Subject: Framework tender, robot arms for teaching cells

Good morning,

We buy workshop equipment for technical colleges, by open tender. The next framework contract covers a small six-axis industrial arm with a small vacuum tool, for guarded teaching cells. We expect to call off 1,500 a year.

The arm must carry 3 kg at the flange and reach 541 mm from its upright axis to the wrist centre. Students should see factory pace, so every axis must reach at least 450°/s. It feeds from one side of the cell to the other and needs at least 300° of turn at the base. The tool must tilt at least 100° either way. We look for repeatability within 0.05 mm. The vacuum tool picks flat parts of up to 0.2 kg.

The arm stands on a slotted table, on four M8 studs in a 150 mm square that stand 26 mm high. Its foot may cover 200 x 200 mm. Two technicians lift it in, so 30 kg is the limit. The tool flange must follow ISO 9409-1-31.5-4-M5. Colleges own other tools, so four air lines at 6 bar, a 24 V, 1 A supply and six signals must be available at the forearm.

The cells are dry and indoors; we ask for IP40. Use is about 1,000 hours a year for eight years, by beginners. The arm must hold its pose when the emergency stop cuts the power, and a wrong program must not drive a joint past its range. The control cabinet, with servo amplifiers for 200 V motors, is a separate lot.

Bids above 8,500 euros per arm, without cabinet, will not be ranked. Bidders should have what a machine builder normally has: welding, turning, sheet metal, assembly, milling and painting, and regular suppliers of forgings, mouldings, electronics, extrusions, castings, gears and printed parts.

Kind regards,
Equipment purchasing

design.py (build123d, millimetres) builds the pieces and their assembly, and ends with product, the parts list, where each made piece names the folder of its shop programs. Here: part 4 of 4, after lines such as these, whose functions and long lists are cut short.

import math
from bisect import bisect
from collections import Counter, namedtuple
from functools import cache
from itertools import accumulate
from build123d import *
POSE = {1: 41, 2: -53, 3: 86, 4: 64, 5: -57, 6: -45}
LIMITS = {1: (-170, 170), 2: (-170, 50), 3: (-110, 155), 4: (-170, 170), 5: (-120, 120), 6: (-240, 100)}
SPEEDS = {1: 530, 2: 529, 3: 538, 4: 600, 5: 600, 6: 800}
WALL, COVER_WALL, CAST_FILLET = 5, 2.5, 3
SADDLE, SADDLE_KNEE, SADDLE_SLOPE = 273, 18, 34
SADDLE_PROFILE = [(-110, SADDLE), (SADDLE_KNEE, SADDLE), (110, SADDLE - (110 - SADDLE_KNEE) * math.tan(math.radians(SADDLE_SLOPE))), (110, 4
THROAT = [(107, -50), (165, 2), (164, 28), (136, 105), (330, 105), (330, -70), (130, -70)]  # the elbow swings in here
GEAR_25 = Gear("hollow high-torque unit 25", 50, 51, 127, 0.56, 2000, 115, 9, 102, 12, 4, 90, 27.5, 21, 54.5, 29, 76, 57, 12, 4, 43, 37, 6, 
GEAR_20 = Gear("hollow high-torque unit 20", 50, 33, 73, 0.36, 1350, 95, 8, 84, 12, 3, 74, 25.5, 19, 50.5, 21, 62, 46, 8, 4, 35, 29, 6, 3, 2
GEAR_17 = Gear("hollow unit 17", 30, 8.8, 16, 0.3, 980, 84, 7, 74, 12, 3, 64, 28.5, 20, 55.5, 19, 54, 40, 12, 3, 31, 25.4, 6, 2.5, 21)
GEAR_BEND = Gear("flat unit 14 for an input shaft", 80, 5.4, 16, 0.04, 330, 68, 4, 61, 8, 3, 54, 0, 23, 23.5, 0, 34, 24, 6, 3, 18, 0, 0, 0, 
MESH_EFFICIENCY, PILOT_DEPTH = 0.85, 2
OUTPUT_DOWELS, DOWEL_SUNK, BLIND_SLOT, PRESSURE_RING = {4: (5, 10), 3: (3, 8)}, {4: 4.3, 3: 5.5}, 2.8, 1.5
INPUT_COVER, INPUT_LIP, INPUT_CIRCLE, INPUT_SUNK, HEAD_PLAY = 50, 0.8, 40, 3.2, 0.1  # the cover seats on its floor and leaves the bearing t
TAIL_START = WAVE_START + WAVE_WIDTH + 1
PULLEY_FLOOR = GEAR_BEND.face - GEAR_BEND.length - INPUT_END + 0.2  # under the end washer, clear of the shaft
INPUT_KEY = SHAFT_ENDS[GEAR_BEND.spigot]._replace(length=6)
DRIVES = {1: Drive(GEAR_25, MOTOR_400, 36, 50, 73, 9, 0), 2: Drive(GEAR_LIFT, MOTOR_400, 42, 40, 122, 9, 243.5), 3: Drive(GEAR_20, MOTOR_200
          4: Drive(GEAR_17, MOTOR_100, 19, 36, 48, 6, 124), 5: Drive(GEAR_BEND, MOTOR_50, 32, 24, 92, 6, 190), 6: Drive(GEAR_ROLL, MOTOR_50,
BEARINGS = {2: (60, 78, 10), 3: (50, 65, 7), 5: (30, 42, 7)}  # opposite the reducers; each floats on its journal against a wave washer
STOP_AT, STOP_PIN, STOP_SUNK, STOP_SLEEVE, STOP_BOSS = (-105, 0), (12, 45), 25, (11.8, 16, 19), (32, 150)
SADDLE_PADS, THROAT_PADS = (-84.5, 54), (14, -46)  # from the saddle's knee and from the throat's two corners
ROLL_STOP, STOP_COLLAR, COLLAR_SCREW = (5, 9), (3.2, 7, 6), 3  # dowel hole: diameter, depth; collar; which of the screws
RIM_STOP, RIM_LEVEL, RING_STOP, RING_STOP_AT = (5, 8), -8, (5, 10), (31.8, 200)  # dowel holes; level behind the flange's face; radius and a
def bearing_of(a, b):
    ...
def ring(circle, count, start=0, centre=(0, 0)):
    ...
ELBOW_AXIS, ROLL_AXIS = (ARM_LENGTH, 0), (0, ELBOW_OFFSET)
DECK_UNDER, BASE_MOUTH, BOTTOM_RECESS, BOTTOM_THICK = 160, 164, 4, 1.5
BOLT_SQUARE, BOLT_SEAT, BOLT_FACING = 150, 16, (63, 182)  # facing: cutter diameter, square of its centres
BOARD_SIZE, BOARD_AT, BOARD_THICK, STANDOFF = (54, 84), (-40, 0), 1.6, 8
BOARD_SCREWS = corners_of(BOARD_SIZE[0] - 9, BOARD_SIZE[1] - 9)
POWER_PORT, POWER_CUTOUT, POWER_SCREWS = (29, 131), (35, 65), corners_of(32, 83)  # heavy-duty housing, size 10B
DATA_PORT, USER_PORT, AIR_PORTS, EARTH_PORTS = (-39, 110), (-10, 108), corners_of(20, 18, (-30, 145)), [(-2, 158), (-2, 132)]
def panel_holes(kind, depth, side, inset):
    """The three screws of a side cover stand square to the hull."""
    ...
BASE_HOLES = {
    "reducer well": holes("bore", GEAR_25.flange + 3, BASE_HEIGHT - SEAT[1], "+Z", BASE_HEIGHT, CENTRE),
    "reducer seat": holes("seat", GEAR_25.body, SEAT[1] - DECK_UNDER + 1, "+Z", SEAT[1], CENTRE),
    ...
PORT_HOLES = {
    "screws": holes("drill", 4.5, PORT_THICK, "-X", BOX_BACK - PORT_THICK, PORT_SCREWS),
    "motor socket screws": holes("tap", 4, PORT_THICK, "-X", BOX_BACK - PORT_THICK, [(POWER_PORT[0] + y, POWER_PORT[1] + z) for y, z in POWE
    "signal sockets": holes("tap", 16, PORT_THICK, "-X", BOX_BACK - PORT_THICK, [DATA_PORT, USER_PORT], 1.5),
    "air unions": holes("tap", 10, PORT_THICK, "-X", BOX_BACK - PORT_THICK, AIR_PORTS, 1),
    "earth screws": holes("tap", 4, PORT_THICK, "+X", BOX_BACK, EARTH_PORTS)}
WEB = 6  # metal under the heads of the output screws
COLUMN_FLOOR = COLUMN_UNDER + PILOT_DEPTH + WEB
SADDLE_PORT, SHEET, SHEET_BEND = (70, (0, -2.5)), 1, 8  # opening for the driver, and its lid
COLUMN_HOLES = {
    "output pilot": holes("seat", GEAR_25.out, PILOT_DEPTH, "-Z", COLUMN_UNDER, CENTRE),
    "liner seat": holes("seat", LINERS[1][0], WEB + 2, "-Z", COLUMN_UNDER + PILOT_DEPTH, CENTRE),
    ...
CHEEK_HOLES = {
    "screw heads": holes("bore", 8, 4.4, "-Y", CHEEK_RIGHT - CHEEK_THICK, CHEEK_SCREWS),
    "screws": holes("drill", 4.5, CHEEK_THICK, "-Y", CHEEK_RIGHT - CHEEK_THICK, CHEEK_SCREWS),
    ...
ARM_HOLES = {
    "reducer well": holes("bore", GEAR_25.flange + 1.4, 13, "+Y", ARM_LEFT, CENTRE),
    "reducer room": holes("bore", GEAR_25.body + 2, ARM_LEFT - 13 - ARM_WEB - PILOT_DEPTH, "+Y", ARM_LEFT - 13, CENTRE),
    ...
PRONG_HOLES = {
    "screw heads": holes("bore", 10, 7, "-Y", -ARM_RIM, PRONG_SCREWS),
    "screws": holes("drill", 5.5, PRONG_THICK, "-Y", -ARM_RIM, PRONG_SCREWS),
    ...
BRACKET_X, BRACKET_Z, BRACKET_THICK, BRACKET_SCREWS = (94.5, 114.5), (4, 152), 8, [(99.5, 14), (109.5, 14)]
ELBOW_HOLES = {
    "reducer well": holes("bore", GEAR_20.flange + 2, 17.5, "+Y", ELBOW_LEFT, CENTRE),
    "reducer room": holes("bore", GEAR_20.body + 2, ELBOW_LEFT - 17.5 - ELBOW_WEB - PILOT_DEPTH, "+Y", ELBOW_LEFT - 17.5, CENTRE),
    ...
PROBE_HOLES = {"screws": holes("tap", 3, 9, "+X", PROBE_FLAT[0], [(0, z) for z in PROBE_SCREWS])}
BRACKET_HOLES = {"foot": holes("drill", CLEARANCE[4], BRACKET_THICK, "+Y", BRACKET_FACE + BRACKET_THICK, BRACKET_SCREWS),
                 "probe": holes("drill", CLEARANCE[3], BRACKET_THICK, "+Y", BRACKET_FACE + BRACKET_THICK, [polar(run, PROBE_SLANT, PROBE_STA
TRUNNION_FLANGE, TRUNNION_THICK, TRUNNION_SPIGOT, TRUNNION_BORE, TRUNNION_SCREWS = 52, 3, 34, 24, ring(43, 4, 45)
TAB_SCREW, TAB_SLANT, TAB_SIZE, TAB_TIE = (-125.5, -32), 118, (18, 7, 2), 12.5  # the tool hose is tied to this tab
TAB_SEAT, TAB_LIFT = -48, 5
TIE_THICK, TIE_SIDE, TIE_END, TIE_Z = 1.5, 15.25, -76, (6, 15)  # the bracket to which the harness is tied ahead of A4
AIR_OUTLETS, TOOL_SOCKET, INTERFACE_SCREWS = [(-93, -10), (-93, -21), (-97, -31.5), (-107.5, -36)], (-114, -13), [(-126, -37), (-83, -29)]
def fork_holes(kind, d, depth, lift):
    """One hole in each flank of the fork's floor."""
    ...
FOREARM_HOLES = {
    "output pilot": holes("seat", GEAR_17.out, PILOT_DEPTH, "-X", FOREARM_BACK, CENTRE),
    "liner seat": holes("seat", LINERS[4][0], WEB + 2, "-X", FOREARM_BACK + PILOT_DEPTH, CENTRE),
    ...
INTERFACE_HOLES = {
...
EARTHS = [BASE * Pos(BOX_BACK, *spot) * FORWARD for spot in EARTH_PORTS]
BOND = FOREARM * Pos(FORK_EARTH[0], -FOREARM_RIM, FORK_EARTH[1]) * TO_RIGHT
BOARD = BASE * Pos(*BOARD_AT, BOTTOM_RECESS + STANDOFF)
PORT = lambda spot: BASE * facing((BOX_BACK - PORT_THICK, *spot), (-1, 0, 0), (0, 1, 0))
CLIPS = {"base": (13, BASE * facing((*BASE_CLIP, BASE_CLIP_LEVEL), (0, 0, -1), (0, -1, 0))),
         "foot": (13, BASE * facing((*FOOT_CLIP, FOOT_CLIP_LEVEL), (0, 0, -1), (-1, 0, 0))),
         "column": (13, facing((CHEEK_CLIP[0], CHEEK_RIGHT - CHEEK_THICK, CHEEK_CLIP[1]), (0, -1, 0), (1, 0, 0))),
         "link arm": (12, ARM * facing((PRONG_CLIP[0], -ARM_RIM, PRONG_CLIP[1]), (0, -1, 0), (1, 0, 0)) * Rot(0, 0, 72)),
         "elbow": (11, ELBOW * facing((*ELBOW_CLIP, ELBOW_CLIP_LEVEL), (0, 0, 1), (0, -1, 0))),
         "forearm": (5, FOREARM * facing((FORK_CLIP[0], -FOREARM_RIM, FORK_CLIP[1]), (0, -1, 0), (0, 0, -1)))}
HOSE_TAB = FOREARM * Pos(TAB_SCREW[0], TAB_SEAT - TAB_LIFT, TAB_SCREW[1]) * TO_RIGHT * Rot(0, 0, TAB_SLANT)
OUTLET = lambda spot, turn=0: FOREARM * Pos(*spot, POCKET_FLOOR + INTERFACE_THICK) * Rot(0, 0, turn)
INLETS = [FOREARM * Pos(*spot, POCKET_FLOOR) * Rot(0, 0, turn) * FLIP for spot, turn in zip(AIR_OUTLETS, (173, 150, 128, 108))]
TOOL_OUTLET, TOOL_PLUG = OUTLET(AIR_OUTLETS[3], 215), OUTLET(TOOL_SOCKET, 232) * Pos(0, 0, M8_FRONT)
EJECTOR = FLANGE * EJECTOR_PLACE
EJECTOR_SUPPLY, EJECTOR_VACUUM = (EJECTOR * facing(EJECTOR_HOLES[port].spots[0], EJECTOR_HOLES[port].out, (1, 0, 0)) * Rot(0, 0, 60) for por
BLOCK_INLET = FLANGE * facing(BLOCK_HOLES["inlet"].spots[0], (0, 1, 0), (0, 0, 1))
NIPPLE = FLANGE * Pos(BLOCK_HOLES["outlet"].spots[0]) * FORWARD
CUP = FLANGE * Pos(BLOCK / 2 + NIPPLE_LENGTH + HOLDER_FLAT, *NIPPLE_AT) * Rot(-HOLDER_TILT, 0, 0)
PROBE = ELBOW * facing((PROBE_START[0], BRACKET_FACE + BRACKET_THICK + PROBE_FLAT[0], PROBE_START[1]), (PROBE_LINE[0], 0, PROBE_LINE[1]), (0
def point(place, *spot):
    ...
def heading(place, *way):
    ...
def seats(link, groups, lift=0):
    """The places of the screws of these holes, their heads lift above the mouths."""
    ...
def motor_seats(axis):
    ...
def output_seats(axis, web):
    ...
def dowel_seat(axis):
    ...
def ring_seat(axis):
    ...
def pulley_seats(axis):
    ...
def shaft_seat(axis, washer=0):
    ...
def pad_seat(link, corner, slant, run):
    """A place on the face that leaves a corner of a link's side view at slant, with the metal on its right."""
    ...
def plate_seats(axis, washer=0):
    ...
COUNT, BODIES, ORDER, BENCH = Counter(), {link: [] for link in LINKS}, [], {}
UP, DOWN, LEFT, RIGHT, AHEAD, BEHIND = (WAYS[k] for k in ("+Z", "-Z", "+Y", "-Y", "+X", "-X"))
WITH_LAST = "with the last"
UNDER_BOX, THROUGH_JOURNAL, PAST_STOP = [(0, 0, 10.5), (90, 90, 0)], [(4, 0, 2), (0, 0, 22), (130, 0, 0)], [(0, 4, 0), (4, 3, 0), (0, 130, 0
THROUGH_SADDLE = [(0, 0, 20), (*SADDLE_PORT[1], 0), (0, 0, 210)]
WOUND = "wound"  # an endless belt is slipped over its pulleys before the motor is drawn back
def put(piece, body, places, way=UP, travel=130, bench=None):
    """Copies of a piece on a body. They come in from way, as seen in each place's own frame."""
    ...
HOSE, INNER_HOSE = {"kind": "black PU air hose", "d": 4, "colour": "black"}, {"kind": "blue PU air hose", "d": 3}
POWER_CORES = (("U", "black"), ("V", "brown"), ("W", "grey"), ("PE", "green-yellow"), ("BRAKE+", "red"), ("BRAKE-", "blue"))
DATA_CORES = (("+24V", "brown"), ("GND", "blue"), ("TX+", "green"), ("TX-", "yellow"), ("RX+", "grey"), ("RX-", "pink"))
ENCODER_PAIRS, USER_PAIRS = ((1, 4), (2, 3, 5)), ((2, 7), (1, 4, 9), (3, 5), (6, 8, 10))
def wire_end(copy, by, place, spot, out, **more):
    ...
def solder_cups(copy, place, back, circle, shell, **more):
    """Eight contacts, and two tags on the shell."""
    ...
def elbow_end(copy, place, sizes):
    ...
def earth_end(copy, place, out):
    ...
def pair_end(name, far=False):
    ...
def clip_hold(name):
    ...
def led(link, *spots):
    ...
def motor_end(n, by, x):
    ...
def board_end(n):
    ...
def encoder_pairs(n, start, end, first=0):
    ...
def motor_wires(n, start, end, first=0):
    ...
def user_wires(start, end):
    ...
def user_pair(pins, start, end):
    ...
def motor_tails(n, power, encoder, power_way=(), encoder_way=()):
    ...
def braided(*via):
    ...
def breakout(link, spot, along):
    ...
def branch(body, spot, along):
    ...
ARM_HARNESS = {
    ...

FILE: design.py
    "holds": {**{name: clip_hold(name) for name in ("base", "foot", "column", "link arm", "elbow")}, "bracket": {"tie": "Harness bracket-1", **breakout(FOREARM, (TIE_END - 6, 9, sum(TIE_Z) / 2), (1, 0, 0))},
              "board": branch("base", (-62, 0, 44), (1, 0, 0)), "split 2": branch("column", (-37, -74, 268), (0, 0, -1)), "split 3": branch("link arm", (146, -68, 14), (-1, 0, 0.2)),
              "split 4": branch("elbow", (-44, 8, 14), (0, 0, 1)), "split 5": branch("forearm", (-63, -7, 7), (0, -1, 0))},
    "runs": [["power", 165, *led(BASE, (-118, 42, 130), (-100, 52, 104), (-104, 28, 80), (-88, 5, 74)), "base"], ["user", 95, *led(BASE, (-92, -38, 98), (-94, -14, 82)), "base"],
             ["earth", 165, *led(BASE, (-145, 3, 114), (-110, 6, 126), (-92, 6, 110), (-104, 4, 86)), "base"],
             *[[f"air in {k}", 185, *led(BASE, (-105, y, z + 2), (-84, 0.7 * y, z - 20), (-100, 0.4 * y, 100), (-94, 0.1 * y, 78)), "base"] for k, (y, z) in enumerate(AIR_PORTS, 1)],
             ["base", 65, *led(BASE, (-80, -8, 70), (-78, -12, 54)), "board"], *[["board", 75, f"board {n}"] for n in range(2, 7)],
             ["base", 145, *led(BASE, (-30, -15, 64), (15, -48, 50), (40, -54, 45)), "motor 1"],
             braided("base", 150, *led(BASE, (-40, 12, 70), (-33, 36, 55), (-27, 58, 36), (-14, 64, 21)), "foot"),
             ["foot", 323, *led(BASE, (-3, 20, 18), (-2, 4, 32), (0, 0, 55), (0, 0, 111)), *led(COLUMN, (0, 0, 155), (0, 0, 197), (2, -10, 224), (3, -34, 237), (4, -56, 252)), "column"],
             ["column", 80, *led(COLUMN, (-10, -70, 303), (-24, -73, 302), (-35, -74, 287)), "split 2"], *motor_tails(2, 38, 43),
             braided("column", 320, *led(COLUMN, (4, -66, 316), (15, -56, 338)), *led(ARM, (0, -36, 0), (16, -14, 8), (50, -10, 30), (85, -16, 48), (112, -40, 54), (145, -62, 53)), "link arm"),
             ["link arm", 105, *led(ARM, (204, -72, 30), (198, -72, 12), (175, -70, 9)), "split 3"], *motor_tails(3, 50, 40),
             braided("link arm", 214, *led(ARM, (222, -73, 31), (250, -66, 9), (260, -45, 0)), *led(ELBOW, (10, -26, 4), (28, -16, -1), (33, -9, -16), (20, -6, -25)), "elbow"),
             ["elbow", 70, *led(ELBOW, (-24, 4, -22), (-40, 8, -6)), "split 4"], *motor_tails(4, 42, 54),
             ["elbow", 302, *led(ELBOW, (-28, -8, -22), (-45, -7, -1), (-29, -3, 17), (10, 0, 18), (52, *ROLL_AXIS), (90, *ROLL_AXIS)), *led(FOREARM, (-130, 1, 1), (-105, 5, 9)), "bracket"],
             *[["bracket", length, *led(FOREARM, (-70, 14, 16), (-77, 24, 27), (-108, 24, 29), (-122, 13, 23), (-120, 0, 18)), f"air out {k}"] for k, length in enumerate((131, 134, 140, 140), 1)],
             ["bracket", 28, "split 5"], *motor_tails(5, 86, 85, led(FOREARM, (-78, -36, -2), (-86, -54, -8)), led(FOREARM, (-77, -34, 3), (-81, -55, -3))),
             ["split 5", 26, "tool"], ["split 5", 33, "encoder 6"], ["split 5", 38, "motor 6"], ["split 5", 84, *led(FOREARM, (-77, -36, -4), (-75, -53, -3), (-62, -53, -2)), "bond"]],
    "wires": [*[wire for n in DRIVES for wire in motor_wires(n, "power", f"motor {n}", 6 * (n - 1))], ["PE", "earth.1", "bond.1", "0.75 mm2 PTFE flex green-yellow"]],
    "cables": [*[{**INNER_HOSE, "from": f"air in {k}", "to": f"air out {k}"} for k in range(1, 5)], *[pair for n in range(2, 7) for pair in encoder_pairs(n, f"board {n}", f"encoder {n}")],
               *[user_pair(pins, "user", "tool") for pins in USER_PAIRS]]}
LEAD_SPOTS = ring(3, 6) + ring(1, 5)
WRIST_LEADS = {
    "name": "Wrist leads", "after": "@motor 6",
    "ends": {**{name: pair_end(name, far=True) for name in ("motor 6", "encoder 6")},
             "outlet": wire_end("Motor A6 outlet-1", "lead", SOCKETS[6], (0, 0, LEAD_DUCT[2]), "+Z", pins={str(k): point(SOCKETS[6], *spot, LEAD_DUCT[2]) for k, spot in enumerate(LEAD_SPOTS, 1)})},
    "holds": {"forearm": clip_hold("forearm")},
    "runs": [["motor 6", 44, *led(FOREARM, (-112, -43, 8)), "forearm"], ["encoder 6", 56, *led(FOREARM, (-115, -38, 6)), "forearm"],
             ["forearm", 119, *led(FOREARM, (-65, -56, 2), (-34, -57, -5), (-22, -55, -4), (-12, -49, -2), (-4, -39, -1)), "outlet"]],
    "wires": motor_wires(6, "motor 6", "outlet"), "cables": encoder_pairs(6, "encoder 6", "outlet", len(POWER_CORES))}
USER_PIGTAIL = {"name": "User pigtail", "after": "Signal socket-1", "ends": {"socket": solder_cups("Signal socket-1", PORT(USER_PORT), M12_BACK, 5.5, 11, keyed="the only M12 port"), "user": pair_end("user", far=True)},
                "runs": [["socket", 65, "user"]], "wires": user_wires("socket", "user")}
TOOL_PIGTAIL = {"name": "Tool pigtail", "after": "Tool socket-1", "ends": {"socket": solder_cups("Tool socket-1", OUTLET(TOOL_SOCKET), M8_BACK, 3.6, 6.6), "tool": pair_end("tool", far=True)},
                "runs": [["tool", 30, "socket"]], "wires": user_wires("tool", "socket")}
EARTH_LEAD = {"name": "Earth lead", "after": "Screw M4x6-2",
              "ends": {"socket": wire_end("Power socket-1", "ferrule", PORT(POWER_PORT), (*POWER_EARTH, -POWER_BACK), "-Z"), "earth": earth_end("Screw M4x6-2", EARTHS[0], "-Y")},
              "runs": [["earth", 75, *led(BASE, (-148, -1, 138), (-130, 8, 146), (-130, 24, 157)), "socket"]], "wires": [["PE", "socket.1", "earth.1", "1.5 mm2 flex green-yellow"]]}
ENCODER_1 = {"name": "Encoder A1", "after": "P-clip 5-1", "ends": {"board 1": board_end(1), "encoder 1": motor_end(1, "JST GH 5", ENCODER_PINS)}, "cables": encoder_pairs(1, "board 1", "encoder 1"),
             "runs": [["board 1", 150, *led(BASE, (-22, -38, 50), (0, -60, 66), (30, -60, 60)), "encoder 1"]]}
BOARD_LINK = {"name": "Board link", "after": "Data socket-1", "ends": {"data": solder_cups("Data socket-1", PORT(DATA_PORT), M17_BACK, 7, 11, keyed="the only M17 port"), "board": {"board": "Signal board-1", "ref": "J7"}},
              "runs": [{"via": ["data", 215, *led(BASE, (-120, -34, 90), (-70, -45, 62), (-45, -40, 50), (-58, -15, 36)), "board"], "cover": "twisted"}],
              "wires": [[net, f"data.{pin}", f"board.{pin}", f"AWG26 PTFE {colour}", 0.15] for pin, (net, colour) in enumerate(DATA_CORES, 1)]}
TOOL_LEAD = {
    "name": "Tool lead",
    "ends": {"air": elbow_end("Push-in elbow-1", TOOL_OUTLET, ELBOW_FITTING), "supply": wire_end("Push-in fitting-4", "fitting", EJECTOR_SUPPLY, (0, 0, PUSH_IN), "+Z"),
             "plug": wire_end("Tool socket-1", "M8 8", TOOL_PLUG, M8_OUTLET, "+X", drawn="Tool plug-1"), "valve": wire_end("Ejector-1", "lead", EJECTOR, (-EJECTOR_SIZE[0] / 2, 12, 7), "-X")},
    "holds": {"corner": branch("forearm", (-133, -59, 19), (-0.1, -0.3, -0.95)),
              "hose": {"tie": "Hose tab-1", **breakout(HOSE_TAB, (TAB_TIE, 0, 7.5), (-1, 0, 0.12))},
              "wrap": {"tie": "Tool plate-1", **breakout(FLANGE * WING, (sum(FINGER_X) / 2, -FINGER_TIE, 5), (0, 1, 0))}},
    "runs": [["air", 37.5, "corner"],
             ["plug", 49, "corner"], {"via": ["corner", 43, "hose"], "cover": "white sleeve"},
             {"via": ["hose", 620, *led(COLUMN, (298, 24, 400), (320, 36, 320), (338, 32, 215), (370, 12, 165), (418, -28, 156), (462, -80, 192), (490, -118, 255)), "wrap"], "cover": "white spiral"},
             ["wrap", 21, "supply"], ["wrap", 105, *led(EJECTOR, (-20, -40, 7), (-32, -7, 7)), "valve"]],
    "cables": [{**HOSE, "from": "air", "to": "supply"},
               {"kind": "4x0.08 black robot cable", "d": 3.2, "from": "plug", "to": "valve",  # 24 V, 0 V, valve command, vacuum switch
                "cores": [["USER2", "2", "1", "brown", 0.05], ["USER7", "7", "3", "blue", 0.1], ["USER1", "1", "2", "white", 0.05], ["USER4", "4", "4", "black", 0.02]]}]}
VACUUM_LINE = {"name": "Vacuum line", "ends": {"ejector": elbow_end("Push-in elbow-2", EJECTOR_VACUUM, ELBOW_FITTING), "block": elbow_end("Vacuum elbow-1", BLOCK_INLET, BLOCK_FITTING)},
               "runs": [["ejector", 122, "block"]], "cables": [{**HOSE, "from": "ejector", "to": "block"}]}
HARNESSES = [EARTH_LEAD, ARM_HARNESS, WRIST_LEADS, USER_PIGTAIL, TOOL_PIGTAIL, ENCODER_1, BOARD_LINK, TOOL_LEAD, VACUUM_LINE]
LEADS = [{"d": 6, "finish": "#8d887c plastic", "through": [["forearm", point(HOSE_TAB, TAB_TIE, 6.6, 3), [-0.35, 0.3, -0.9]], ["base", [192, 62, 268], [-0.55, 0.25, -0.8]],
                                                          ["base", [60, 120, 146], [-0.7, 0.35, -0.6]], ["base", [-30, 235, 3], [-0.4, 0.9, 0]]]}]


if __name__ == "__main__":
    assembly = Compound(children=[
        # axis 1
        *put("Base", "base", BASE),  # Base
        *put("Reducer A1 housing", "base", REDUCER[1], bench="reducer 1"),  # Reducer A1 housing
        *put("Reducer A1 output", "column", OUTPUT[1], WITH_LAST, bench="reducer 1"),  # Reducer A1 output
        *put("Reducer A1 wave generator", "input 1", INPUT[1], WITH_LAST, bench="reducer 1"),  # Reducer A1 wave generator
        *put("Pulley 50", "input 1", PULLEY[1], bench="reducer 1"),  # Pulley 50
        *put("Button screw M3x16", "input 1", pulley_seats(1), bench="reducer 1"),  # Button screw M3x16
        *put("Screw M4x16", "base", seats(BASE, BASE_HOLES["reducer screws"], GEAR_25.thick)),  # Screw M4x16
        *put("Dowel 12x45", "base", seats(BASE, BASE_HOLES["stop"], -STOP_SUNK)),  # Dowel 12x45
        *put("Stop sleeve", "base", seats(BASE, BASE_HOLES["stop"])),  # Stop sleeve
        *put("Motor A1 stator", "base", MOTOR[1], bench="motor 1"),  # Motor A1 stator
        *put("Motor A1 rotor", "rotor 1", ROTOR[1], WITH_LAST, bench="motor 1"),  # Motor A1 rotor
        *put("Motor A1 brake", "base", MOTOR[1], WITH_LAST, bench="motor 1"),  # Motor A1 brake
        *put("Motor A1 encoder", "base", MOTOR[1], WITH_LAST, bench="motor 1"),  # Motor A1 encoder
        *put("Motor A1 sockets", "base", SOCKETS[1], WITH_LAST, bench="motor 1"),  # Motor A1 sockets
        *put("Motor plate A1", "base", BASE, UP, bench="motor 1"),  # Motor plate A1
        *put("Screw M4x10", "base", motor_seats(1), bench="motor 1"),  # Screw M4x10
        *put("Key 5x12", "rotor 1", ROTOR[1] * key_place(DRIVES[1].motor), bench="motor 1"),  # Key 5x12
        *put("Motor pulley 36", "rotor 1", ROTOR[1], bench="motor 1"),  # Motor pulley 36
        *put("End washer M5", "rotor 1", shaft_seat(1), bench="motor 1"),  # End washer M5
        *put("Button screw M5x10", "rotor 1", shaft_seat(1, washer=1), bench="motor 1"),  # Button screw M5x10
        *put("Belt 219", "base", BELT[1], WOUND),  # Belt 219
        *put("Washer M5", "base", plate_seats(1)),  # Washer M5
        *put("Screw M5x12", "base", plate_seats(1, washer=1)),  # Screw M5x12
        *put("Dowel 5x10", "column", dowel_seat(1)),  # Dowel 5x10
        *put("Column", "column", COLUMN, bench="column"),  # Column
        *put("Pressure ring 25", "column", ring_seat(1), THROUGH_SADDLE),  # Pressure ring 25
        *put("Screw M4x14", "column", output_seats(1, WEB + PRESSURE_RING), UP, 230),  # Screw M4x14
        *put("Liner A1", "column", Pos(0, 0, COLUMN_FLOOR), UP, 300),  # Liner A1
        *put("Button screw M3x6", "column", seats(Pos(0, 0, COLUMN_FLOOR), liner(1)[2]["screws"]), UP, 230),  # Button screw M3x6
        *put("Saddle lid", "column", COLUMN, UP, 160),  # Saddle lid
        *put("Button screw M3x6", "column", seats(COLUMN, COLUMN_HOLES["lid screws"], SHEET)),  # Button screw M3x6
        *put("Screw M5x10", "column", seats(COLUMN, COLUMN_HOLES["lug screw"])),  # Screw M5x10
        *put("Stop pad", "column", [pad_seat(COLUMN, SADDLE_PROFILE[1], slant, run) for slant, run in zip((0, -SADDLE_SLOPE), SADDLE_PADS)]),  # Stop pad
        # axis 2
        *put("Reducer A2 housing", "column", REDUCER[2], bench="reducer 2"),  # Reducer A2 housing
        *put("Reducer A2 output", "link arm", OUTPUT[2], WITH_LAST, bench="reducer 2"),  # Reducer A2 output
        *put("Reducer A2 wave generator", "input 2", INPUT[2], WITH_LAST, bench="reducer 2"),  # Reducer A2 wave generator
        *put("Pulley 40", "input 2", PULLEY[2], bench="reducer 2"),  # Pulley 40
        *put("Button screw M3x16", "input 2", pulley_seats(2), bench="reducer 2"),  # Button screw M3x16
        *put("Screw M4x16", "column", seats(COLUMN, COLUMN_HOLES["reducer screws"], GEAR_25.thick)),  # Screw M4x16
        *put("Motor 400 W stator", "column", MOTOR[2], bench="motor 2"),  # Motor 400 W stator
        *put("Motor 400 W rotor", "rotor 2", ROTOR[2], WITH_LAST, bench="motor 2"),  # Motor 400 W rotor
        *put("Motor 400 W brake", "column", MOTOR[2], WITH_LAST, bench="motor 2"),  # Motor 400 W brake
        *put("Motor 400 W encoder", "column", MOTOR[2], WITH_LAST, bench="motor 2"),  # Motor 400 W encoder
        *put("Motor 400 W sockets", "column", SOCKETS[2], WITH_LAST, bench="motor 2"),  # Motor 400 W sockets
        *put("Motor plate A2", "column", COLUMN, LEFT, bench="motor 2"),  # Motor plate A2
        *put("Screw M4x10", "column", motor_seats(2), bench="motor 2"),  # Screw M4x10
        *put("Key 5x12", "rotor 2", ROTOR[2] * key_place(DRIVES[2].motor), bench="motor 2"),  # Key 5x12
        *put("Motor pulley 42", "rotor 2", ROTOR[2], bench="motor 2"),  # Motor pulley 42
        *put("End washer M5", "rotor 2", shaft_seat(2), bench="motor 2"),  # End washer M5
        *put("Button screw M5x10", "rotor 2", shaft_seat(2, washer=1), bench="motor 2"),  # Button screw M5x10
        *put("Belt 366", "column", BELT[2], WOUND),  # Belt 366
        *put("Washer M4", "column", plate_seats(2)),  # Washer M4
        *put("Screw M4x12", "column", plate_seats(2, washer=1)),  # Screw M4x12
        *put("Dowel 5x10", "link arm", dowel_seat(2)),  # Dowel 5x10
        *put("Link arm", "link arm", ARM, RIGHT),  # Link arm
        *put("Pressure ring 25", "link arm", ring_seat(2)),  # Pressure ring 25
        *put("Screw M4x14", "link arm", output_seats(2, WEB + PRESSURE_RING)),  # Screw M4x14
        *put("Bearing A2 outer ring", "link arm", seats(ARM, ARM_HOLES["bearing seat"], -BEARINGS[2][2])),  # Bearing A2 outer ring
        *put("Bearing A2 inner ring", "column", seats(ARM, ARM_HOLES["bearing seat"], -BEARINGS[2][2]), WITH_LAST),  # Bearing A2 inner ring
        *put("Dowel 4x10", "column", seats(COLUMN, COLUMN_HOLES["cheek plate dowels"], -6)),  # Dowel 4x10
        *put("Cheek plate", "column", COLUMN, bench="cheek plate"),  # Cheek plate
        *put("Wave washer 60", "column", seats(ARM, ARM_HOLES["bearing seat"]), DOWN, bench="cheek plate"),  # Wave washer 60
        *put("Screw M4x12", "column", seats(COLUMN, CHEEK_HOLES["screws"], -CHEEK_HOLES["screw heads"].depth)),  # Screw M4x12
        # axis 3
        *put("Reducer A3 housing", "link arm", REDUCER[3], bench="reducer 3"),  # Reducer A3 housing
        *put("Reducer A3 output", "elbow", OUTPUT[3], WITH_LAST, bench="reducer 3"),  # Reducer A3 output
        *put("Reducer A3 wave generator", "input 3", INPUT[3], WITH_LAST, bench="reducer 3"),  # Reducer A3 wave generator
        *put("Pulley 46", "input 3", PULLEY[3], bench="reducer 3"),  # Pulley 46
        *put("Button screw M3x16", "input 3", pulley_seats(3), bench="reducer 3"),  # Button screw M3x16
        *put("Screw M3x16", "link arm", seats(ARM, ARM_HOLES["reducer screws"], GEAR_20.thick)),  # Screw M3x16
        *put("Motor 200 W stator", "link arm", MOTOR[3], bench="motor 3"),  # Motor 200 W stator
        *put("Motor 200 W rotor", "rotor 3", ROTOR[3], WITH_LAST, bench="motor 3"),  # Motor 200 W rotor
        *put("Motor 200 W brake", "link arm", MOTOR[3], WITH_LAST, bench="motor 3"),  # Motor 200 W brake
        *put("Motor 200 W encoder", "link arm", MOTOR[3], WITH_LAST, bench="motor 3"),  # Motor 200 W encoder
        *put("Motor 200 W sockets", "link arm", SOCKETS[3], WITH_LAST, bench="motor 3"),  # Motor 200 W sockets
        *put("Motor plate A3", "link arm", ARM, LEFT, bench="motor 3"),  # Motor plate A3
        *put("Screw M4x10", "link arm", motor_seats(3), bench="motor 3"),  # Screw M4x10
        *put("Key 5x12", "rotor 3", ROTOR[3] * key_place(DRIVES[3].motor), bench="motor 3"),  # Key 5x12
        *put("Motor pulley 30", "rotor 3", ROTOR[3], bench="motor 3"),  # Motor pulley 30
        *put("End washer M5", "rotor 3", shaft_seat(3), bench="motor 3"),  # End washer M5
        *put("Button screw M5x10", "rotor 3", shaft_seat(3, washer=1), bench="motor 3"),  # Button screw M5x10
        *put("Belt 405", "link arm", BELT[3], WOUND),  # Belt 405
        *put("Washer M4", "link arm", plate_seats(3)),  # Washer M4
        *put("Screw M4x12", "link arm", plate_seats(3, washer=1)),  # Screw M4x12
        *put("Stop pad", "link arm", [pad_seat(ARM, THROAT[k], bearing_of(THROAT[2 * k - 1], THROAT[2 * k - 2]), run) for k, run in enumerate(THROAT_PADS, 1)], UP, 200),  # Stop pad
        *put("Dowel 5x10", "elbow", dowel_seat(3)),  # Dowel 5x10
        *put("Elbow housing", "elbow", ELBOW, RIGHT),  # Elbow housing
        *put("Pressure ring 20", "elbow", ring_seat(3)),  # Pressure ring 20
        *put("Screw M4x14", "elbow", output_seats(3, WEB + PRESSURE_RING)),  # Screw M4x14
        *put("Bearing A3 outer ring", "elbow", seats(ELBOW, ELBOW_HOLES["bearing seat"], -BEARINGS[3][2])),  # Bearing A3 outer ring
        *put("Bearing A3 inner ring", "link arm", seats(ELBOW, ELBOW_HOLES["bearing seat"], -BEARINGS[3][2]), WITH_LAST),  # Bearing A3 inner ring
        *put("Dowel 4x10", "link arm", seats(ARM, ARM_HOLES["prong plate dowels"], -6)),  # Dowel 4x10
        *put("Prong plate", "link arm", ARM, bench="prong plate"),  # Prong plate
        *put("Wave washer 50", "link arm", seats(ELBOW, ELBOW_HOLES["bearing seat"]), DOWN, bench="prong plate"),  # Wave washer 50
        *put("Screw M5x16", "link arm", seats(ARM, PRONG_HOLES["screws"], -PRONG_HOLES["screw heads"].depth)),  # Screw M5x16
        # axis 4
        *put("Reducer A4 housing", "elbow", REDUCER[4], bench="reducer 4"),  # Reducer A4 housing
        *put("Reducer A4 output", "forearm", OUTPUT[4], WITH_LAST, bench="reducer 4"),  # Reducer A4 output
        *put("Reducer A4 wave generator", "input 4", INPUT[4], WITH_LAST, bench="reducer 4"),  # Reducer A4 wave generator
        *put("Pulley 36", "input 4", PULLEY[4], bench="reducer 4"),  # Pulley 36
        *put("Button screw M2.5x12", "input 4", pulley_seats(4), bench="reducer 4"),  # Button screw M2.5x12
        *put("Screw M3x16", "elbow", [seat for k, seat in enumerate(seats(ELBOW, ELBOW_HOLES["reducer screws"], GEAR_17.thick)) if k != COLLAR_SCREW]),  # Screw M3x16
        *put("Stop collar", "elbow", seats(ELBOW, ELBOW_HOLES["reducer screws"], GEAR_17.thick)[COLLAR_SCREW]),  # Stop collar
        *put("Screw M3x20", "elbow", seats(ELBOW, ELBOW_HOLES["reducer screws"], GEAR_17.thick + STOP_COLLAR[2])[COLLAR_SCREW]),  # Screw M3x20
        *put("Motor 100 W stator", "elbow", MOTOR[4], bench="motor 4"),  # Motor 100 W stator
        *put("Motor 100 W rotor", "rotor 4", ROTOR[4], WITH_LAST, bench="motor 4"),  # Motor 100 W rotor
        *put("Motor 100 W brake", "elbow", MOTOR[4], WITH_LAST, bench="motor 4"),  # Motor 100 W brake
        *put("Motor 100 W encoder", "elbow", MOTOR[4], WITH_LAST, bench="motor 4"),  # Motor 100 W encoder
        *put("Motor 100 W sockets", "elbow", SOCKETS[4], WITH_LAST, bench="motor 4"),  # Motor 100 W sockets
        *put("Motor plate A4", "elbow", ELBOW, AHEAD, bench="motor 4"),  # Motor plate A4
        *put("Screw M3x10", "elbow", motor_seats(4), bench="motor 4"),  # Screw M3x10
        *put("Key 2x8", "rotor 4", ROTOR[4] * key_place(DRIVES[4].motor), bench="motor 4"),  # Key 2x8
        *put("Motor pulley 19", "rotor 4", ROTOR[4], bench="motor 4"),  # Motor pulley 19
        *put("End washer M3", "rotor 4", shaft_seat(4), bench="motor 4"),  # End washer M3
        *put("Button screw M3x8", "rotor 4", shaft_seat(4, washer=1), bench="motor 4"),  # Button screw M3x8
        *put("Belt 144", "elbow", BELT[4], WOUND),  # Belt 144
        *put("Washer M3", "elbow", plate_seats(4)),  # Washer M3
        *put("Screw M3x12", "elbow", plate_seats(4, washer=1)),  # Screw M3x12
        *put("Dowel 3x8", "forearm", dowel_seat(4)),  # Dowel 3x8
        *put("Forearm", "forearm", FOREARM, bench="forearm"),  # Forearm
        *put("Dowel 5x16", "forearm", seats(FOREARM, FOREARM_HOLES["stop"], -ROLL_STOP[1]), bench="forearm"),  # Dowel 5x16
        *put("Pressure ring 17", "forearm", ring_seat(4), UP, 200),  # Pressure ring 17
        *put("Screw M3x12", "forearm", output_seats(4, WEB + PRESSURE_RING), UP, 200),  # Screw M3x12

        *put("Liner A4", "forearm", ROLL_LINER, UP, 270),  # Liner A4
        *put("Harness bracket", "forearm", FOREARM, AHEAD, 200),  # Harness bracket
        *put("Button screw M3x12", "forearm", seats(ROLL_LINER, liner(4)[2]["screws"], TIE_THICK), UP, 200),  # Button screw M3x12
        # the arm harness is drawn in while the base and the forearm are open, and its clips are closed round it
        *put("P-clip 13", "base", [CLIPS[name][1] for name in ("base", "foot")]),  # P-clip 13
        *put("Button screw M4x10", "base", [CLIPS[name][1] * Pos(0, 0, 2 * CLIP_BAND) for name in ("base", "foot")]),  # Button screw M4x10
        *put("P-clip 13", "column", CLIPS["column"][1]),  # P-clip 13
        *put("Button screw M4x10", "column", CLIPS["column"][1] * Pos(0, 0, 2 * CLIP_BAND)),  # Button screw M4x10
        *put("P-clip 12", "link arm", CLIPS["link arm"][1]),  # P-clip 12
        *put("Button screw M4x8", "link arm", CLIPS["link arm"][1] * Pos(0, 0, 2 * CLIP_BAND)),  # Button screw M4x8
        *put("P-clip 11", "elbow", CLIPS["elbow"][1], THROUGH_JOURNAL),  # P-clip 11
        *put("Button screw M4x10", "elbow", CLIPS["elbow"][1] * Pos(0, 0, 2 * CLIP_BAND)),  # Button screw M4x10
        *put("Washer M4", "forearm", BOND),  # Washer M4
        *put("Screw M4x6", "forearm", BOND * Pos(0, 0, WASHER[4][2])),  # Screw M4x6
        # axis 5
        *put("Motor 50 W stator", "forearm", MOTOR[5], bench="motor 5"),  # Motor 50 W stator
        *put("Motor 50 W rotor", "rotor 5", ROTOR[5], WITH_LAST, bench="motor 5"),  # Motor 50 W rotor
        *put("Motor 50 W brake", "forearm", MOTOR[5], WITH_LAST, bench="motor 5"),  # Motor 50 W brake
        *put("Motor 50 W encoder", "forearm", MOTOR[5], WITH_LAST, bench="motor 5"),  # Motor 50 W encoder
        *put("Motor 50 W sockets", "forearm", SOCKETS[5], WITH_LAST, bench="motor 5"),  # Motor 50 W sockets
        *put("Motor plate A5", "forearm", FOREARM, LEFT, bench="motor 5"),  # Motor plate A5
        *put("Screw M3x8", "forearm", motor_seats(5), bench="motor 5"),  # Screw M3x8
        *put("Key 2x8", "rotor 5", ROTOR[5] * key_place(DRIVES[5].motor), bench="motor 5"),  # Key 2x8
        *put("Motor pulley 32", "rotor 5", ROTOR[5], bench="motor 5"),  # Motor pulley 32
        *put("End washer M3", "rotor 5", shaft_seat(5), bench="motor 5"),  # End washer M3
        *put("Button screw M3x8", "rotor 5", shaft_seat(5, washer=1), bench="motor 5"),  # Button screw M3x8
        *put("Washer M3", "forearm", plate_seats(5)),  # Washer M3
        *put("Screw M3x8", "forearm", plate_seats(5, washer=1)),  # Screw M3x8
        *put("Fork shield", "forearm", FOREARM, AHEAD),  # Fork shield
        *put("Stop buffer", "forearm", seats(FOREARM, fork_holes("tap", 4, 0, SHEET))),  # Stop buffer
        *put("Wrist housing", "wrist", WRIST, bench="wrist"),  # Wrist housing
        *put("Bearing A5 outer ring", "wrist", seats(WRIST, WRIST_HOLES["bearing seat"], -BEARINGS[5][2]), bench="wrist"),  # Bearing A5 outer ring
        *put("Bearing A5 inner ring", "forearm", seats(WRIST, WRIST_HOLES["bearing seat"], -BEARINGS[5][2]), WITH_LAST, bench="wrist"),  # Bearing A5 inner ring
        *put("Input shaft", "input 5", INPUT[5], bench="reducer 5"),  # Input shaft
        *put("Key 2x6", "input 5", INPUT[5] * INPUT_KEYWAY, bench="reducer 5"),  # Key 2x6
        *put("Head bearing outer ring", "forearm", INPUT[5] * Pos(0, 0, INPUT_LIP), DOWN, bench="reducer 5"),  # Head bearing outer ring
        *put("Head bearing inner ring", "input 5", INPUT[5] * Pos(0, 0, INPUT_LIP), WITH_LAST, bench="reducer 5"),  # Head bearing inner ring
        *put("Reducer A5 housing", "forearm", REDUCER[5], bench="reducer 5"),  # Reducer A5 housing
        *put("Reducer A5 output", "wrist", OUTPUT[5], WITH_LAST, bench="reducer 5"),  # Reducer A5 output
        *put("Reducer A5 wave generator", "input 5", INPUT[5], WITH_LAST, bench="reducer 5"),  # Reducer A5 wave generator
        *put("Tail bearing outer ring", "wrist", INPUT[5] * Pos(0, 0, TAIL_START), bench="reducer 5"),  # Tail bearing outer ring
        *put("Tail bearing inner ring", "input 5", INPUT[5] * Pos(0, 0, TAIL_START), WITH_LAST, bench="reducer 5"),  # Tail bearing inner ring
        *put("Input cover", "forearm", INPUT_COVER_PLACE, DOWN, bench="reducer 5"),  # Input cover
        *put("Screw M3x8", "forearm", seats(INPUT_COVER_PLACE, INPUT_COVER_HOLES["screws"], -INPUT_SUNK), bench="reducer 5"),  # Screw M3x8
        *put("Pulley 24", "input 5", PULLEY[5], bench="reducer 5"),  # Pulley 24
        *put("End washer M3", "input 5", PULLEY[5] * Pos(0, 0, PULLEY_FLOOR), bench="reducer 5"),  # End washer M3
        *put("Button screw M3x8", "input 5", PULLEY[5] * Pos(0, 0, PULLEY_FLOOR + INPUT_KEY.washer[2]), bench="reducer 5"),  # Button screw M3x8
        *put("Dowel 3x8", "wrist", dowel_seat(5), bench="reducer 5"),  # Dowel 3x8
        *put("Washer M3", "forearm", seats(FOREARM, FOREARM_HOLES["reducer screws"], GEAR_BEND.thick)),  # Washer M3
        *put("Screw M3x10", "forearm", seats(FOREARM, FOREARM_HOLES["reducer screws"], GEAR_BEND.thick + WASHER[3][2])),  # Screw M3x10
        *put("Button screw M3x8", "wrist", output_seats(5, WRIST_WALL)),  # Button screw M3x8
        *put("Belt 276", "forearm", BELT[5], WOUND),  # Belt 276
        *put("Trunnion", "forearm", TRUNNION_PLACE, bench="trunnion"),  # Trunnion
        *put("Wave washer 30", "forearm", seats(WRIST, WRIST_HOLES["bearing seat"]), DOWN, bench="trunnion"),  # Wave washer 30
        *put("Button screw M3x8", "forearm", seats(FOREARM, FOREARM_HOLES["trunnion screws"], TRUNNION_THICK)),  # Button screw M3x8
        # axis 6
        *put("Motor A6 stator", "wrist", MOTOR[6], bench="motor 6"),  # Motor A6 stator
        *put("Motor A6 rotor", "rotor 6", ROTOR[6], WITH_LAST, bench="motor 6"),  # Motor A6 rotor
        *put("Motor A6 brake", "wrist", MOTOR[6], WITH_LAST, bench="motor 6"),  # Motor A6 brake
        *put("Motor A6 encoder", "wrist", MOTOR[6], WITH_LAST, bench="motor 6"),  # Motor A6 encoder
        *put("Motor A6 outlet", "wrist", SOCKETS[6], WITH_LAST, bench="motor 6"),  # Motor A6 outlet
        *put("Reducer A6 housing", "wrist", REDUCER[6], bench="motor 6"),  # Reducer A6 housing
        *put("Reducer A6 output", "flange", OUTPUT[6], WITH_LAST, bench="motor 6"),  # Reducer A6 output
        *put("Reducer A6 wave generator", "rotor 6", ROTOR[6], WITH_LAST, bench="motor 6"),  # Reducer A6 wave generator
        *put("Screw M3x10", "wrist", motor_seats(6), bench="motor 6"),  # Screw M3x10
        *put("Nose ring", "wrist", RING_PLACE, bench="nose ring"),  # Nose ring
        *put("Dowel 5x16", "wrist", seats(RING_PLACE, RING_HOLES["stop"], -RING_STOP[1]), bench="nose ring"),  # Dowel 5x16
        *put("Screw M3x25", "wrist", seats(RING_PLACE, RING_HOLES["screws"], -RING_SUNK)),  # Screw M3x25
        *put("Dowel 4x10", "flange", seats(OUTPUT[6], DRIVE_PIN, -DRIVE_PIN.depth)),  # Dowel 4x10
        *put("Tool flange", "flange", FLANGE, bench="tool flange"),  # Tool flange
        *put("Dowel 5x10", "flange", seats(FLANGE, FLANGE_HOLES["pin"], -FLANGE_HOLES["pin"].depth), bench="tool flange"),  # Dowel 5x10
        *put("Dowel 5x22", "flange", seats(FLANGE, FLANGE_HOLES["stop"], -RIM_STOP[1]), bench="tool flange"),  # Dowel 5x22
        *put("Screw M3x8", "flange", output_seats(6, FLANGE_WEB)),  # Screw M3x8
        *put("P-clip 5", "forearm", CLIPS["forearm"][1]),  # P-clip 5
        *put("Button screw M4x8", "forearm", CLIPS["forearm"][1] * Pos(0, 0, 2 * CLIP_BAND)),  # Button screw M4x8
        # board and ports; each plate is plugged before it is screwed on
        *put("Connector plate", "base", BASE, bench="connector plate"),  # Connector plate
        *put("Power socket", "base", PORT(POWER_PORT), bench="connector plate"),  # Power socket
        *put("Screw M4x8", "base", seats(BASE, PORT_HOLES["motor socket screws"], 4), bench="connector plate"),  # Screw M4x8
        *put("Data socket", "base", PORT(DATA_PORT), bench="connector plate"),  # Data socket
        *put("Signal socket", "base", PORT(USER_PORT), bench="connector plate"),  # Signal socket
        *put("Air union", "base", [PORT(spot) for spot in AIR_PORTS], bench="connector plate"),  # Air union
        *put("Washer M4", "base", EARTHS, bench="connector plate"),  # Washer M4
        *put("Screw M4x6", "base", [place * Pos(0, 0, WASHER[4][2]) for place in EARTHS], bench="connector plate"),  # Screw M4x6
        *put("Screw M4x12", "base", seats(BASE, PORT_HOLES["screws"])),  # Screw M4x12
        *put("Bottom plate", "base", BASE, bench="bottom plate"),  # Bottom plate
        *put("Standoff", "base", [BOARD * Pos(*spot, -STANDOFF) for spot in BOARD_SCREWS], bench="bottom plate"),  # Standoff
        *put("Button screw M3x5", "base", [BOARD * Pos(*spot, -STANDOFF - BOTTOM_THICK) * FLIP for spot in BOARD_SCREWS], bench="bottom plate"),  # Button screw M3x5
        *put("Signal board", "base", BOARD, bench="bottom plate"),  # Signal board
        *put("Button screw M3x5", "base", [BOARD * Pos(*spot, BOARD_THICK) for spot in BOARD_SCREWS], bench="bottom plate"),  # Button screw M3x5
        *put("Button screw M3x6", "base", seats(BASE, BASE_HOLES["bottom screws"], BOTTOM_THICK)),  # Button screw M3x6
        *put("Interface plate", "forearm", FOREARM, bench="interface"),  # Interface plate
        *put("Hose elbow", "forearm", INLETS, bench="interface"),  # Hose elbow
        *put("Tool socket", "forearm", OUTLET(TOOL_SOCKET), bench="interface"),  # Tool socket
        *put("Screw M3x10", "forearm", seats(FOREARM, INTERFACE_HOLES["screws"])),  # Screw M3x10
        *put("Push-in fitting", "forearm", [OUTLET(spot) for spot in AIR_OUTLETS[:3]]),  # Push-in fitting
        *put("Push-in elbow", "forearm", TOOL_OUTLET),  # Push-in elbow
        # covers
        *put("Base cover left", "base", BASE, LEFT),  # Base cover left
        *put("Base cover right", "base", BASE, RIGHT),  # Base cover right
        *put("Countersunk screw M3x8", "base", seats(BASE, panel_holes("sunk", 0, 1, 0.1) + panel_holes("sunk", 0, -1, 0.1))),  # Countersunk screw M3x8
        *put("Column cover left", "column", COLUMN, PAST_STOP),  # Column cover left
        *put("Column cover right", "column", COLUMN, RIGHT),  # Column cover right
        *put("Screw M4x10", "column", seats(COLUMN, [COLUMN_HOLES["cover screws"], CHEEK_HOLES["cover screws"]], COVER_WALL)),  # Screw M4x10
        *put("Arm cover left", "link arm", ARM, LEFT),  # Arm cover left
        *put("Arm cover right", "link arm", ARM, RIGHT),  # Arm cover right
        *put("Screw M3x8", "link arm", seats(ARM, [ARM_HOLES["cover screws"], PRONG_HOLES["cover screws"]], COVER_WALL)),  # Screw M3x8
        *put("Screw M4x6", "link arm", seats(ARM, ARM_HOLES["left blank"])),  # Screw M4x6
        *put("Button screw M3x5", "link arm", seats(ARM, ARM_HOLES["right blank"])),  # Button screw M3x5
        *put("Fork cover left", "forearm", FOREARM, LEFT),  # Fork cover left
        *put("Fork cover right", "forearm", FOREARM, RIGHT),  # Fork cover right
        *put("Screw M3x8", "forearm", seats(FOREARM, [FOREARM_HOLES["left cover screws"], FOREARM_HOLES["right cover screws"]], COVER_WALL)),  # Screw M3x8
        *put("Elbow cap", "elbow", ELBOW),  # Elbow cap
        *put("Screw M3x8", "elbow", seats(ELBOW, ELBOW_HOLES["cap screws"], COVER_WALL)),  # Screw M3x8
        # in the cell: table bolts, plugs, probe and tool
        *put("Table stud", "base", STUDS, DOWN),  # Table stud
        *put("Washer M8", "base", [place * Pos(0, 0, BOLT_SEAT) for place in STUDS], UNDER_BOX),  # Washer M8
        *put("Nut M8", "base", [place * Pos(0, 0, BOLT_SEAT + WASHER[8][2]) for place in STUDS], UNDER_BOX),  # Nut M8
        *put("Power plug", "base", PORT(POWER_PORT)),  # Power plug
        *put("Locking lever", "base", PORT(POWER_PORT), LEFT, 60),  # Locking lever
        *put("Data plug", "base", PORT(DATA_PORT) * Pos(0, 0, M17_FRONT)),  # Data plug
        *put("Signal plug", "base", PORT(USER_PORT) * Pos(0, 0, M12_FRONT)),  # Signal plug
        *put("Probe spacer", "elbow", ELBOW, LEFT),  # Probe spacer
        *put("Probe bracket", "elbow", ELBOW, LEFT),  # Probe bracket
        *put("Screw M4x55", "elbow", seats(ELBOW, BRACKET_HOLES["foot"])),  # Screw M4x55
        *put("Probe", "elbow", PROBE, BEHIND),  # Probe
        *put("Button screw M3x16", "elbow", seats(PROBE, PROBE_HOLES["screws"], BRACKET_THICK)),  # Button screw M3x16
        *put("Tool block", "flange", FLANGE, bench="tool"),  # Tool block
        *put("Dowel 4x16", "flange", seats(FLANGE, BLOCK_HOLES["dowels"], -BLOCK_HOLES["dowels"].depth), bench="tool"),  # Dowel 4x16
        *put("Tool plate", "flange", FLANGE, DOWN, bench="tool"),  # Tool plate
        *put("Tool adapter", "flange", FLANGE, DOWN, bench="tool"),  # Tool adapter
        *put("Countersunk screw M3x16", "flange", seats(FLANGE, ADAPTER_HOLES["ties"]), bench="tool"),  # Countersunk screw M3x16
        *put("Screw M5x30", "flange", seats(FLANGE, BLOCK_HOLES["screws"])),  # Screw M5x30
        *put("Ejector", "flange", EJECTOR),  # Ejector
        *put("Screw M3x12", "flange", seats(FLANGE, TOOL_PLATE_HOLES["ejector screws"], EJECTOR_SIZE[2] - 5)),  # Screw M3x12
        *put("Silencer", "flange", seats(EJECTOR, EJECTOR_HOLES["exhaust"])),  # Silencer
        *put("Push-in fitting", "flange", EJECTOR_SUPPLY),  # Push-in fitting
        *put("Push-in elbow", "flange", EJECTOR_VACUUM),  # Push-in elbow
        *put("Vacuum elbow", "flange", BLOCK_INLET),  # Vacuum elbow
        *put("Nipple", "flange", NIPPLE),  # Nipple
        *put("Lock nut M5", "flange", NIPPLE * Pos(0, 0, NIPPLE_LENGTH - LOCK_NUT)),  # Lock nut M5
        *put("Cup holder", "flange", CUP, AHEAD),  # Cup holder
        *put("Suction cup", "flange", seats(CUP, HOLDER_HOLES["cup"])),  # Suction cup
        *put("Tool plug", "forearm", TOOL_PLUG),  # Tool plug
        *put("Spacer sleeve", "forearm", HOSE_TAB * Pos(0, 0, -TAB_LIFT)),  # Spacer sleeve
        *put("Hose tab", "forearm", HOSE_TAB),  # Hose tab
        *put("Button screw M3x12", "forearm", HOSE_TAB * Pos(0, 0, TAB_SIZE[2])),  # Button screw M3x12
    ])

    link_names, joints, couples, drives = list(LINKS), [], [], []
    for n, drive in DRIVES.items():
        fixed, moving, gear = link_names[n - 1], link_names[n], drive.gear
        find = lambda body, word: next(copy for copy in BODIES[body] if word in copy)
        hinge = lambda name, body, place: {"name": name, "type": "hinge", "on": fixed, "moves": body, "at": point(place, 0, 0, 0), "axis": heading(REDUCER[n], 0, 0, SENSE[n])}
        wave = f"input {n}" if drive.teeth else f"rotor {n}"
        joints.append({**hinge(f"A{n}", moving, REDUCER[n] * Pos(0, 0, gear.face - 6)), "range": [limit - POSE[n] for limit in LIMITS[n]]})
        joints.append(hinge(f"rotor {n}", f"rotor {n}", MOTOR[n]))
        couples.append({"follows": wave, "drive": f"A{n}", "ratio": -gear.ratio, "between": [find(wave, "wave generator"), find(moving, "output")], "unit": True})
        if drive.teeth:
            joints.append(hinge(wave, wave, REDUCER[n]))
            couples.append({"follows": f"rotor {n}", "drive": wave, "between": [find(f"rotor {n}", "pulley"), find(wave, "Pulley")], "belt": find(fixed, "Belt")})
        rated, peak = ((share * drive.motor.torque * drive.large / drive.small - gear.drag) * gear.ratio * MESH_EFFICIENCY for share in (1, 3))
        drives.append({"joint": f"A{n}", "by": [find(fixed, "stator"), find(f"rotor {n}", "rotor")], "rated": min(gear.rated, math.floor(10 * rated) / 10),
                       "peak": min(gear.peak, math.floor(peak)), "speed": SPEEDS[n], "brake": True})
    lowered, lifted = {"A2": 33, "A3": 24, "A4": -64, "A5": 17, "A6": -135}, {"A2": 5, "A3": 37, "A4": -64, "A5": 32, "A6": -135}

    product = {
        "name": "Six-axis table robot, 3 kg, 541 mm reach",
        "yearly": 1500,
        "pieces": PIECES,
        "bodies": BODIES,
        "joins": [["Dowel 12x45-1", "Base-1", "press"], ["Stop sleeve-1", "Dowel 12x45-1", "press"], ["Dowel 5x10-4", "Tool flange-1", "press"],
                  ["Dowel 5x16-1", "Forearm-1", "press"], ["Dowel 5x16-2", "Nose ring-1", "press"], ["Dowel 5x22-1", "Tool flange-1", "press"],
                  *[[f"{piece}-1", "Input shaft-1", "press"] for piece in ("Head bearing inner ring", "Reducer A5 wave generator", "Tail bearing inner ring")],
                  *[[f"Stop pad-{k}", "Column-1" if k < 3 else "Link arm-1", "glue"] for k in range(1, 5)],
                  ["Reducer A6 wave generator-1", "Motor A6 rotor-1", "press"],  # the gearhead's own clamping hub grips the flatted shaft
                  ["Locking lever-1", "Power socket-1", "clamp"], ["Locking lever-1", "Power plug-1", "clamp"]],
        "joints": joints,
        "couples": couples,
        "drives": drives,
        "tools": [{"on": "Tool flange-1", "at": point(FLANGE, 0, 0, 0), "payload_kg": 3}],
        "harnesses": HARNESSES,
        "cables": LEADS,
        "order": ORDER,
        "show": [{"move": {"A1": 25, **lowered}, "seconds": 1.4}, {"move": {"A1": 25, **lifted}, "seconds": 0.7}, {"move": {"A1": -150, **lifted}, "seconds": 1.4},
                 {"move": {"A1": -150, **lowered}, "seconds": 0.7}, {"move": {"A1": -150, **lifted}, "seconds": 0.6}, {"move": {f"A{n}": 0 for n in DRIVES}, "seconds": 1.4}],
        "stands": False,
        "part_of": "guarded robot cell with a slotted table",
        "mounted": ["Base-1", *[f"Table stud-{k}" for k in range(1, 5)]],
        # 26.5 kg for the arm, and 0.6 kg for tool, probe and plugs
        "spec": {"grams": 27100, "ip": 40, "flows": [{"of": "air", "bar": 6, "in": point(PORT(AIR_PORTS[3]), 0, 0, 10), "out": point(EJECTOR, *EJECTOR_HOLES["exhaust"].spots[0]), "bore": 1.5}],
                 "mates": [["Tool flange-1", "PCD 31.5"], ["Base-1", "holes 150"]], "loads": [{"on": "Tool flange-1", "newtons": 30, "way": list(DOWN), "at": point(FLANGE, 0, 0, 0)}]},
    }
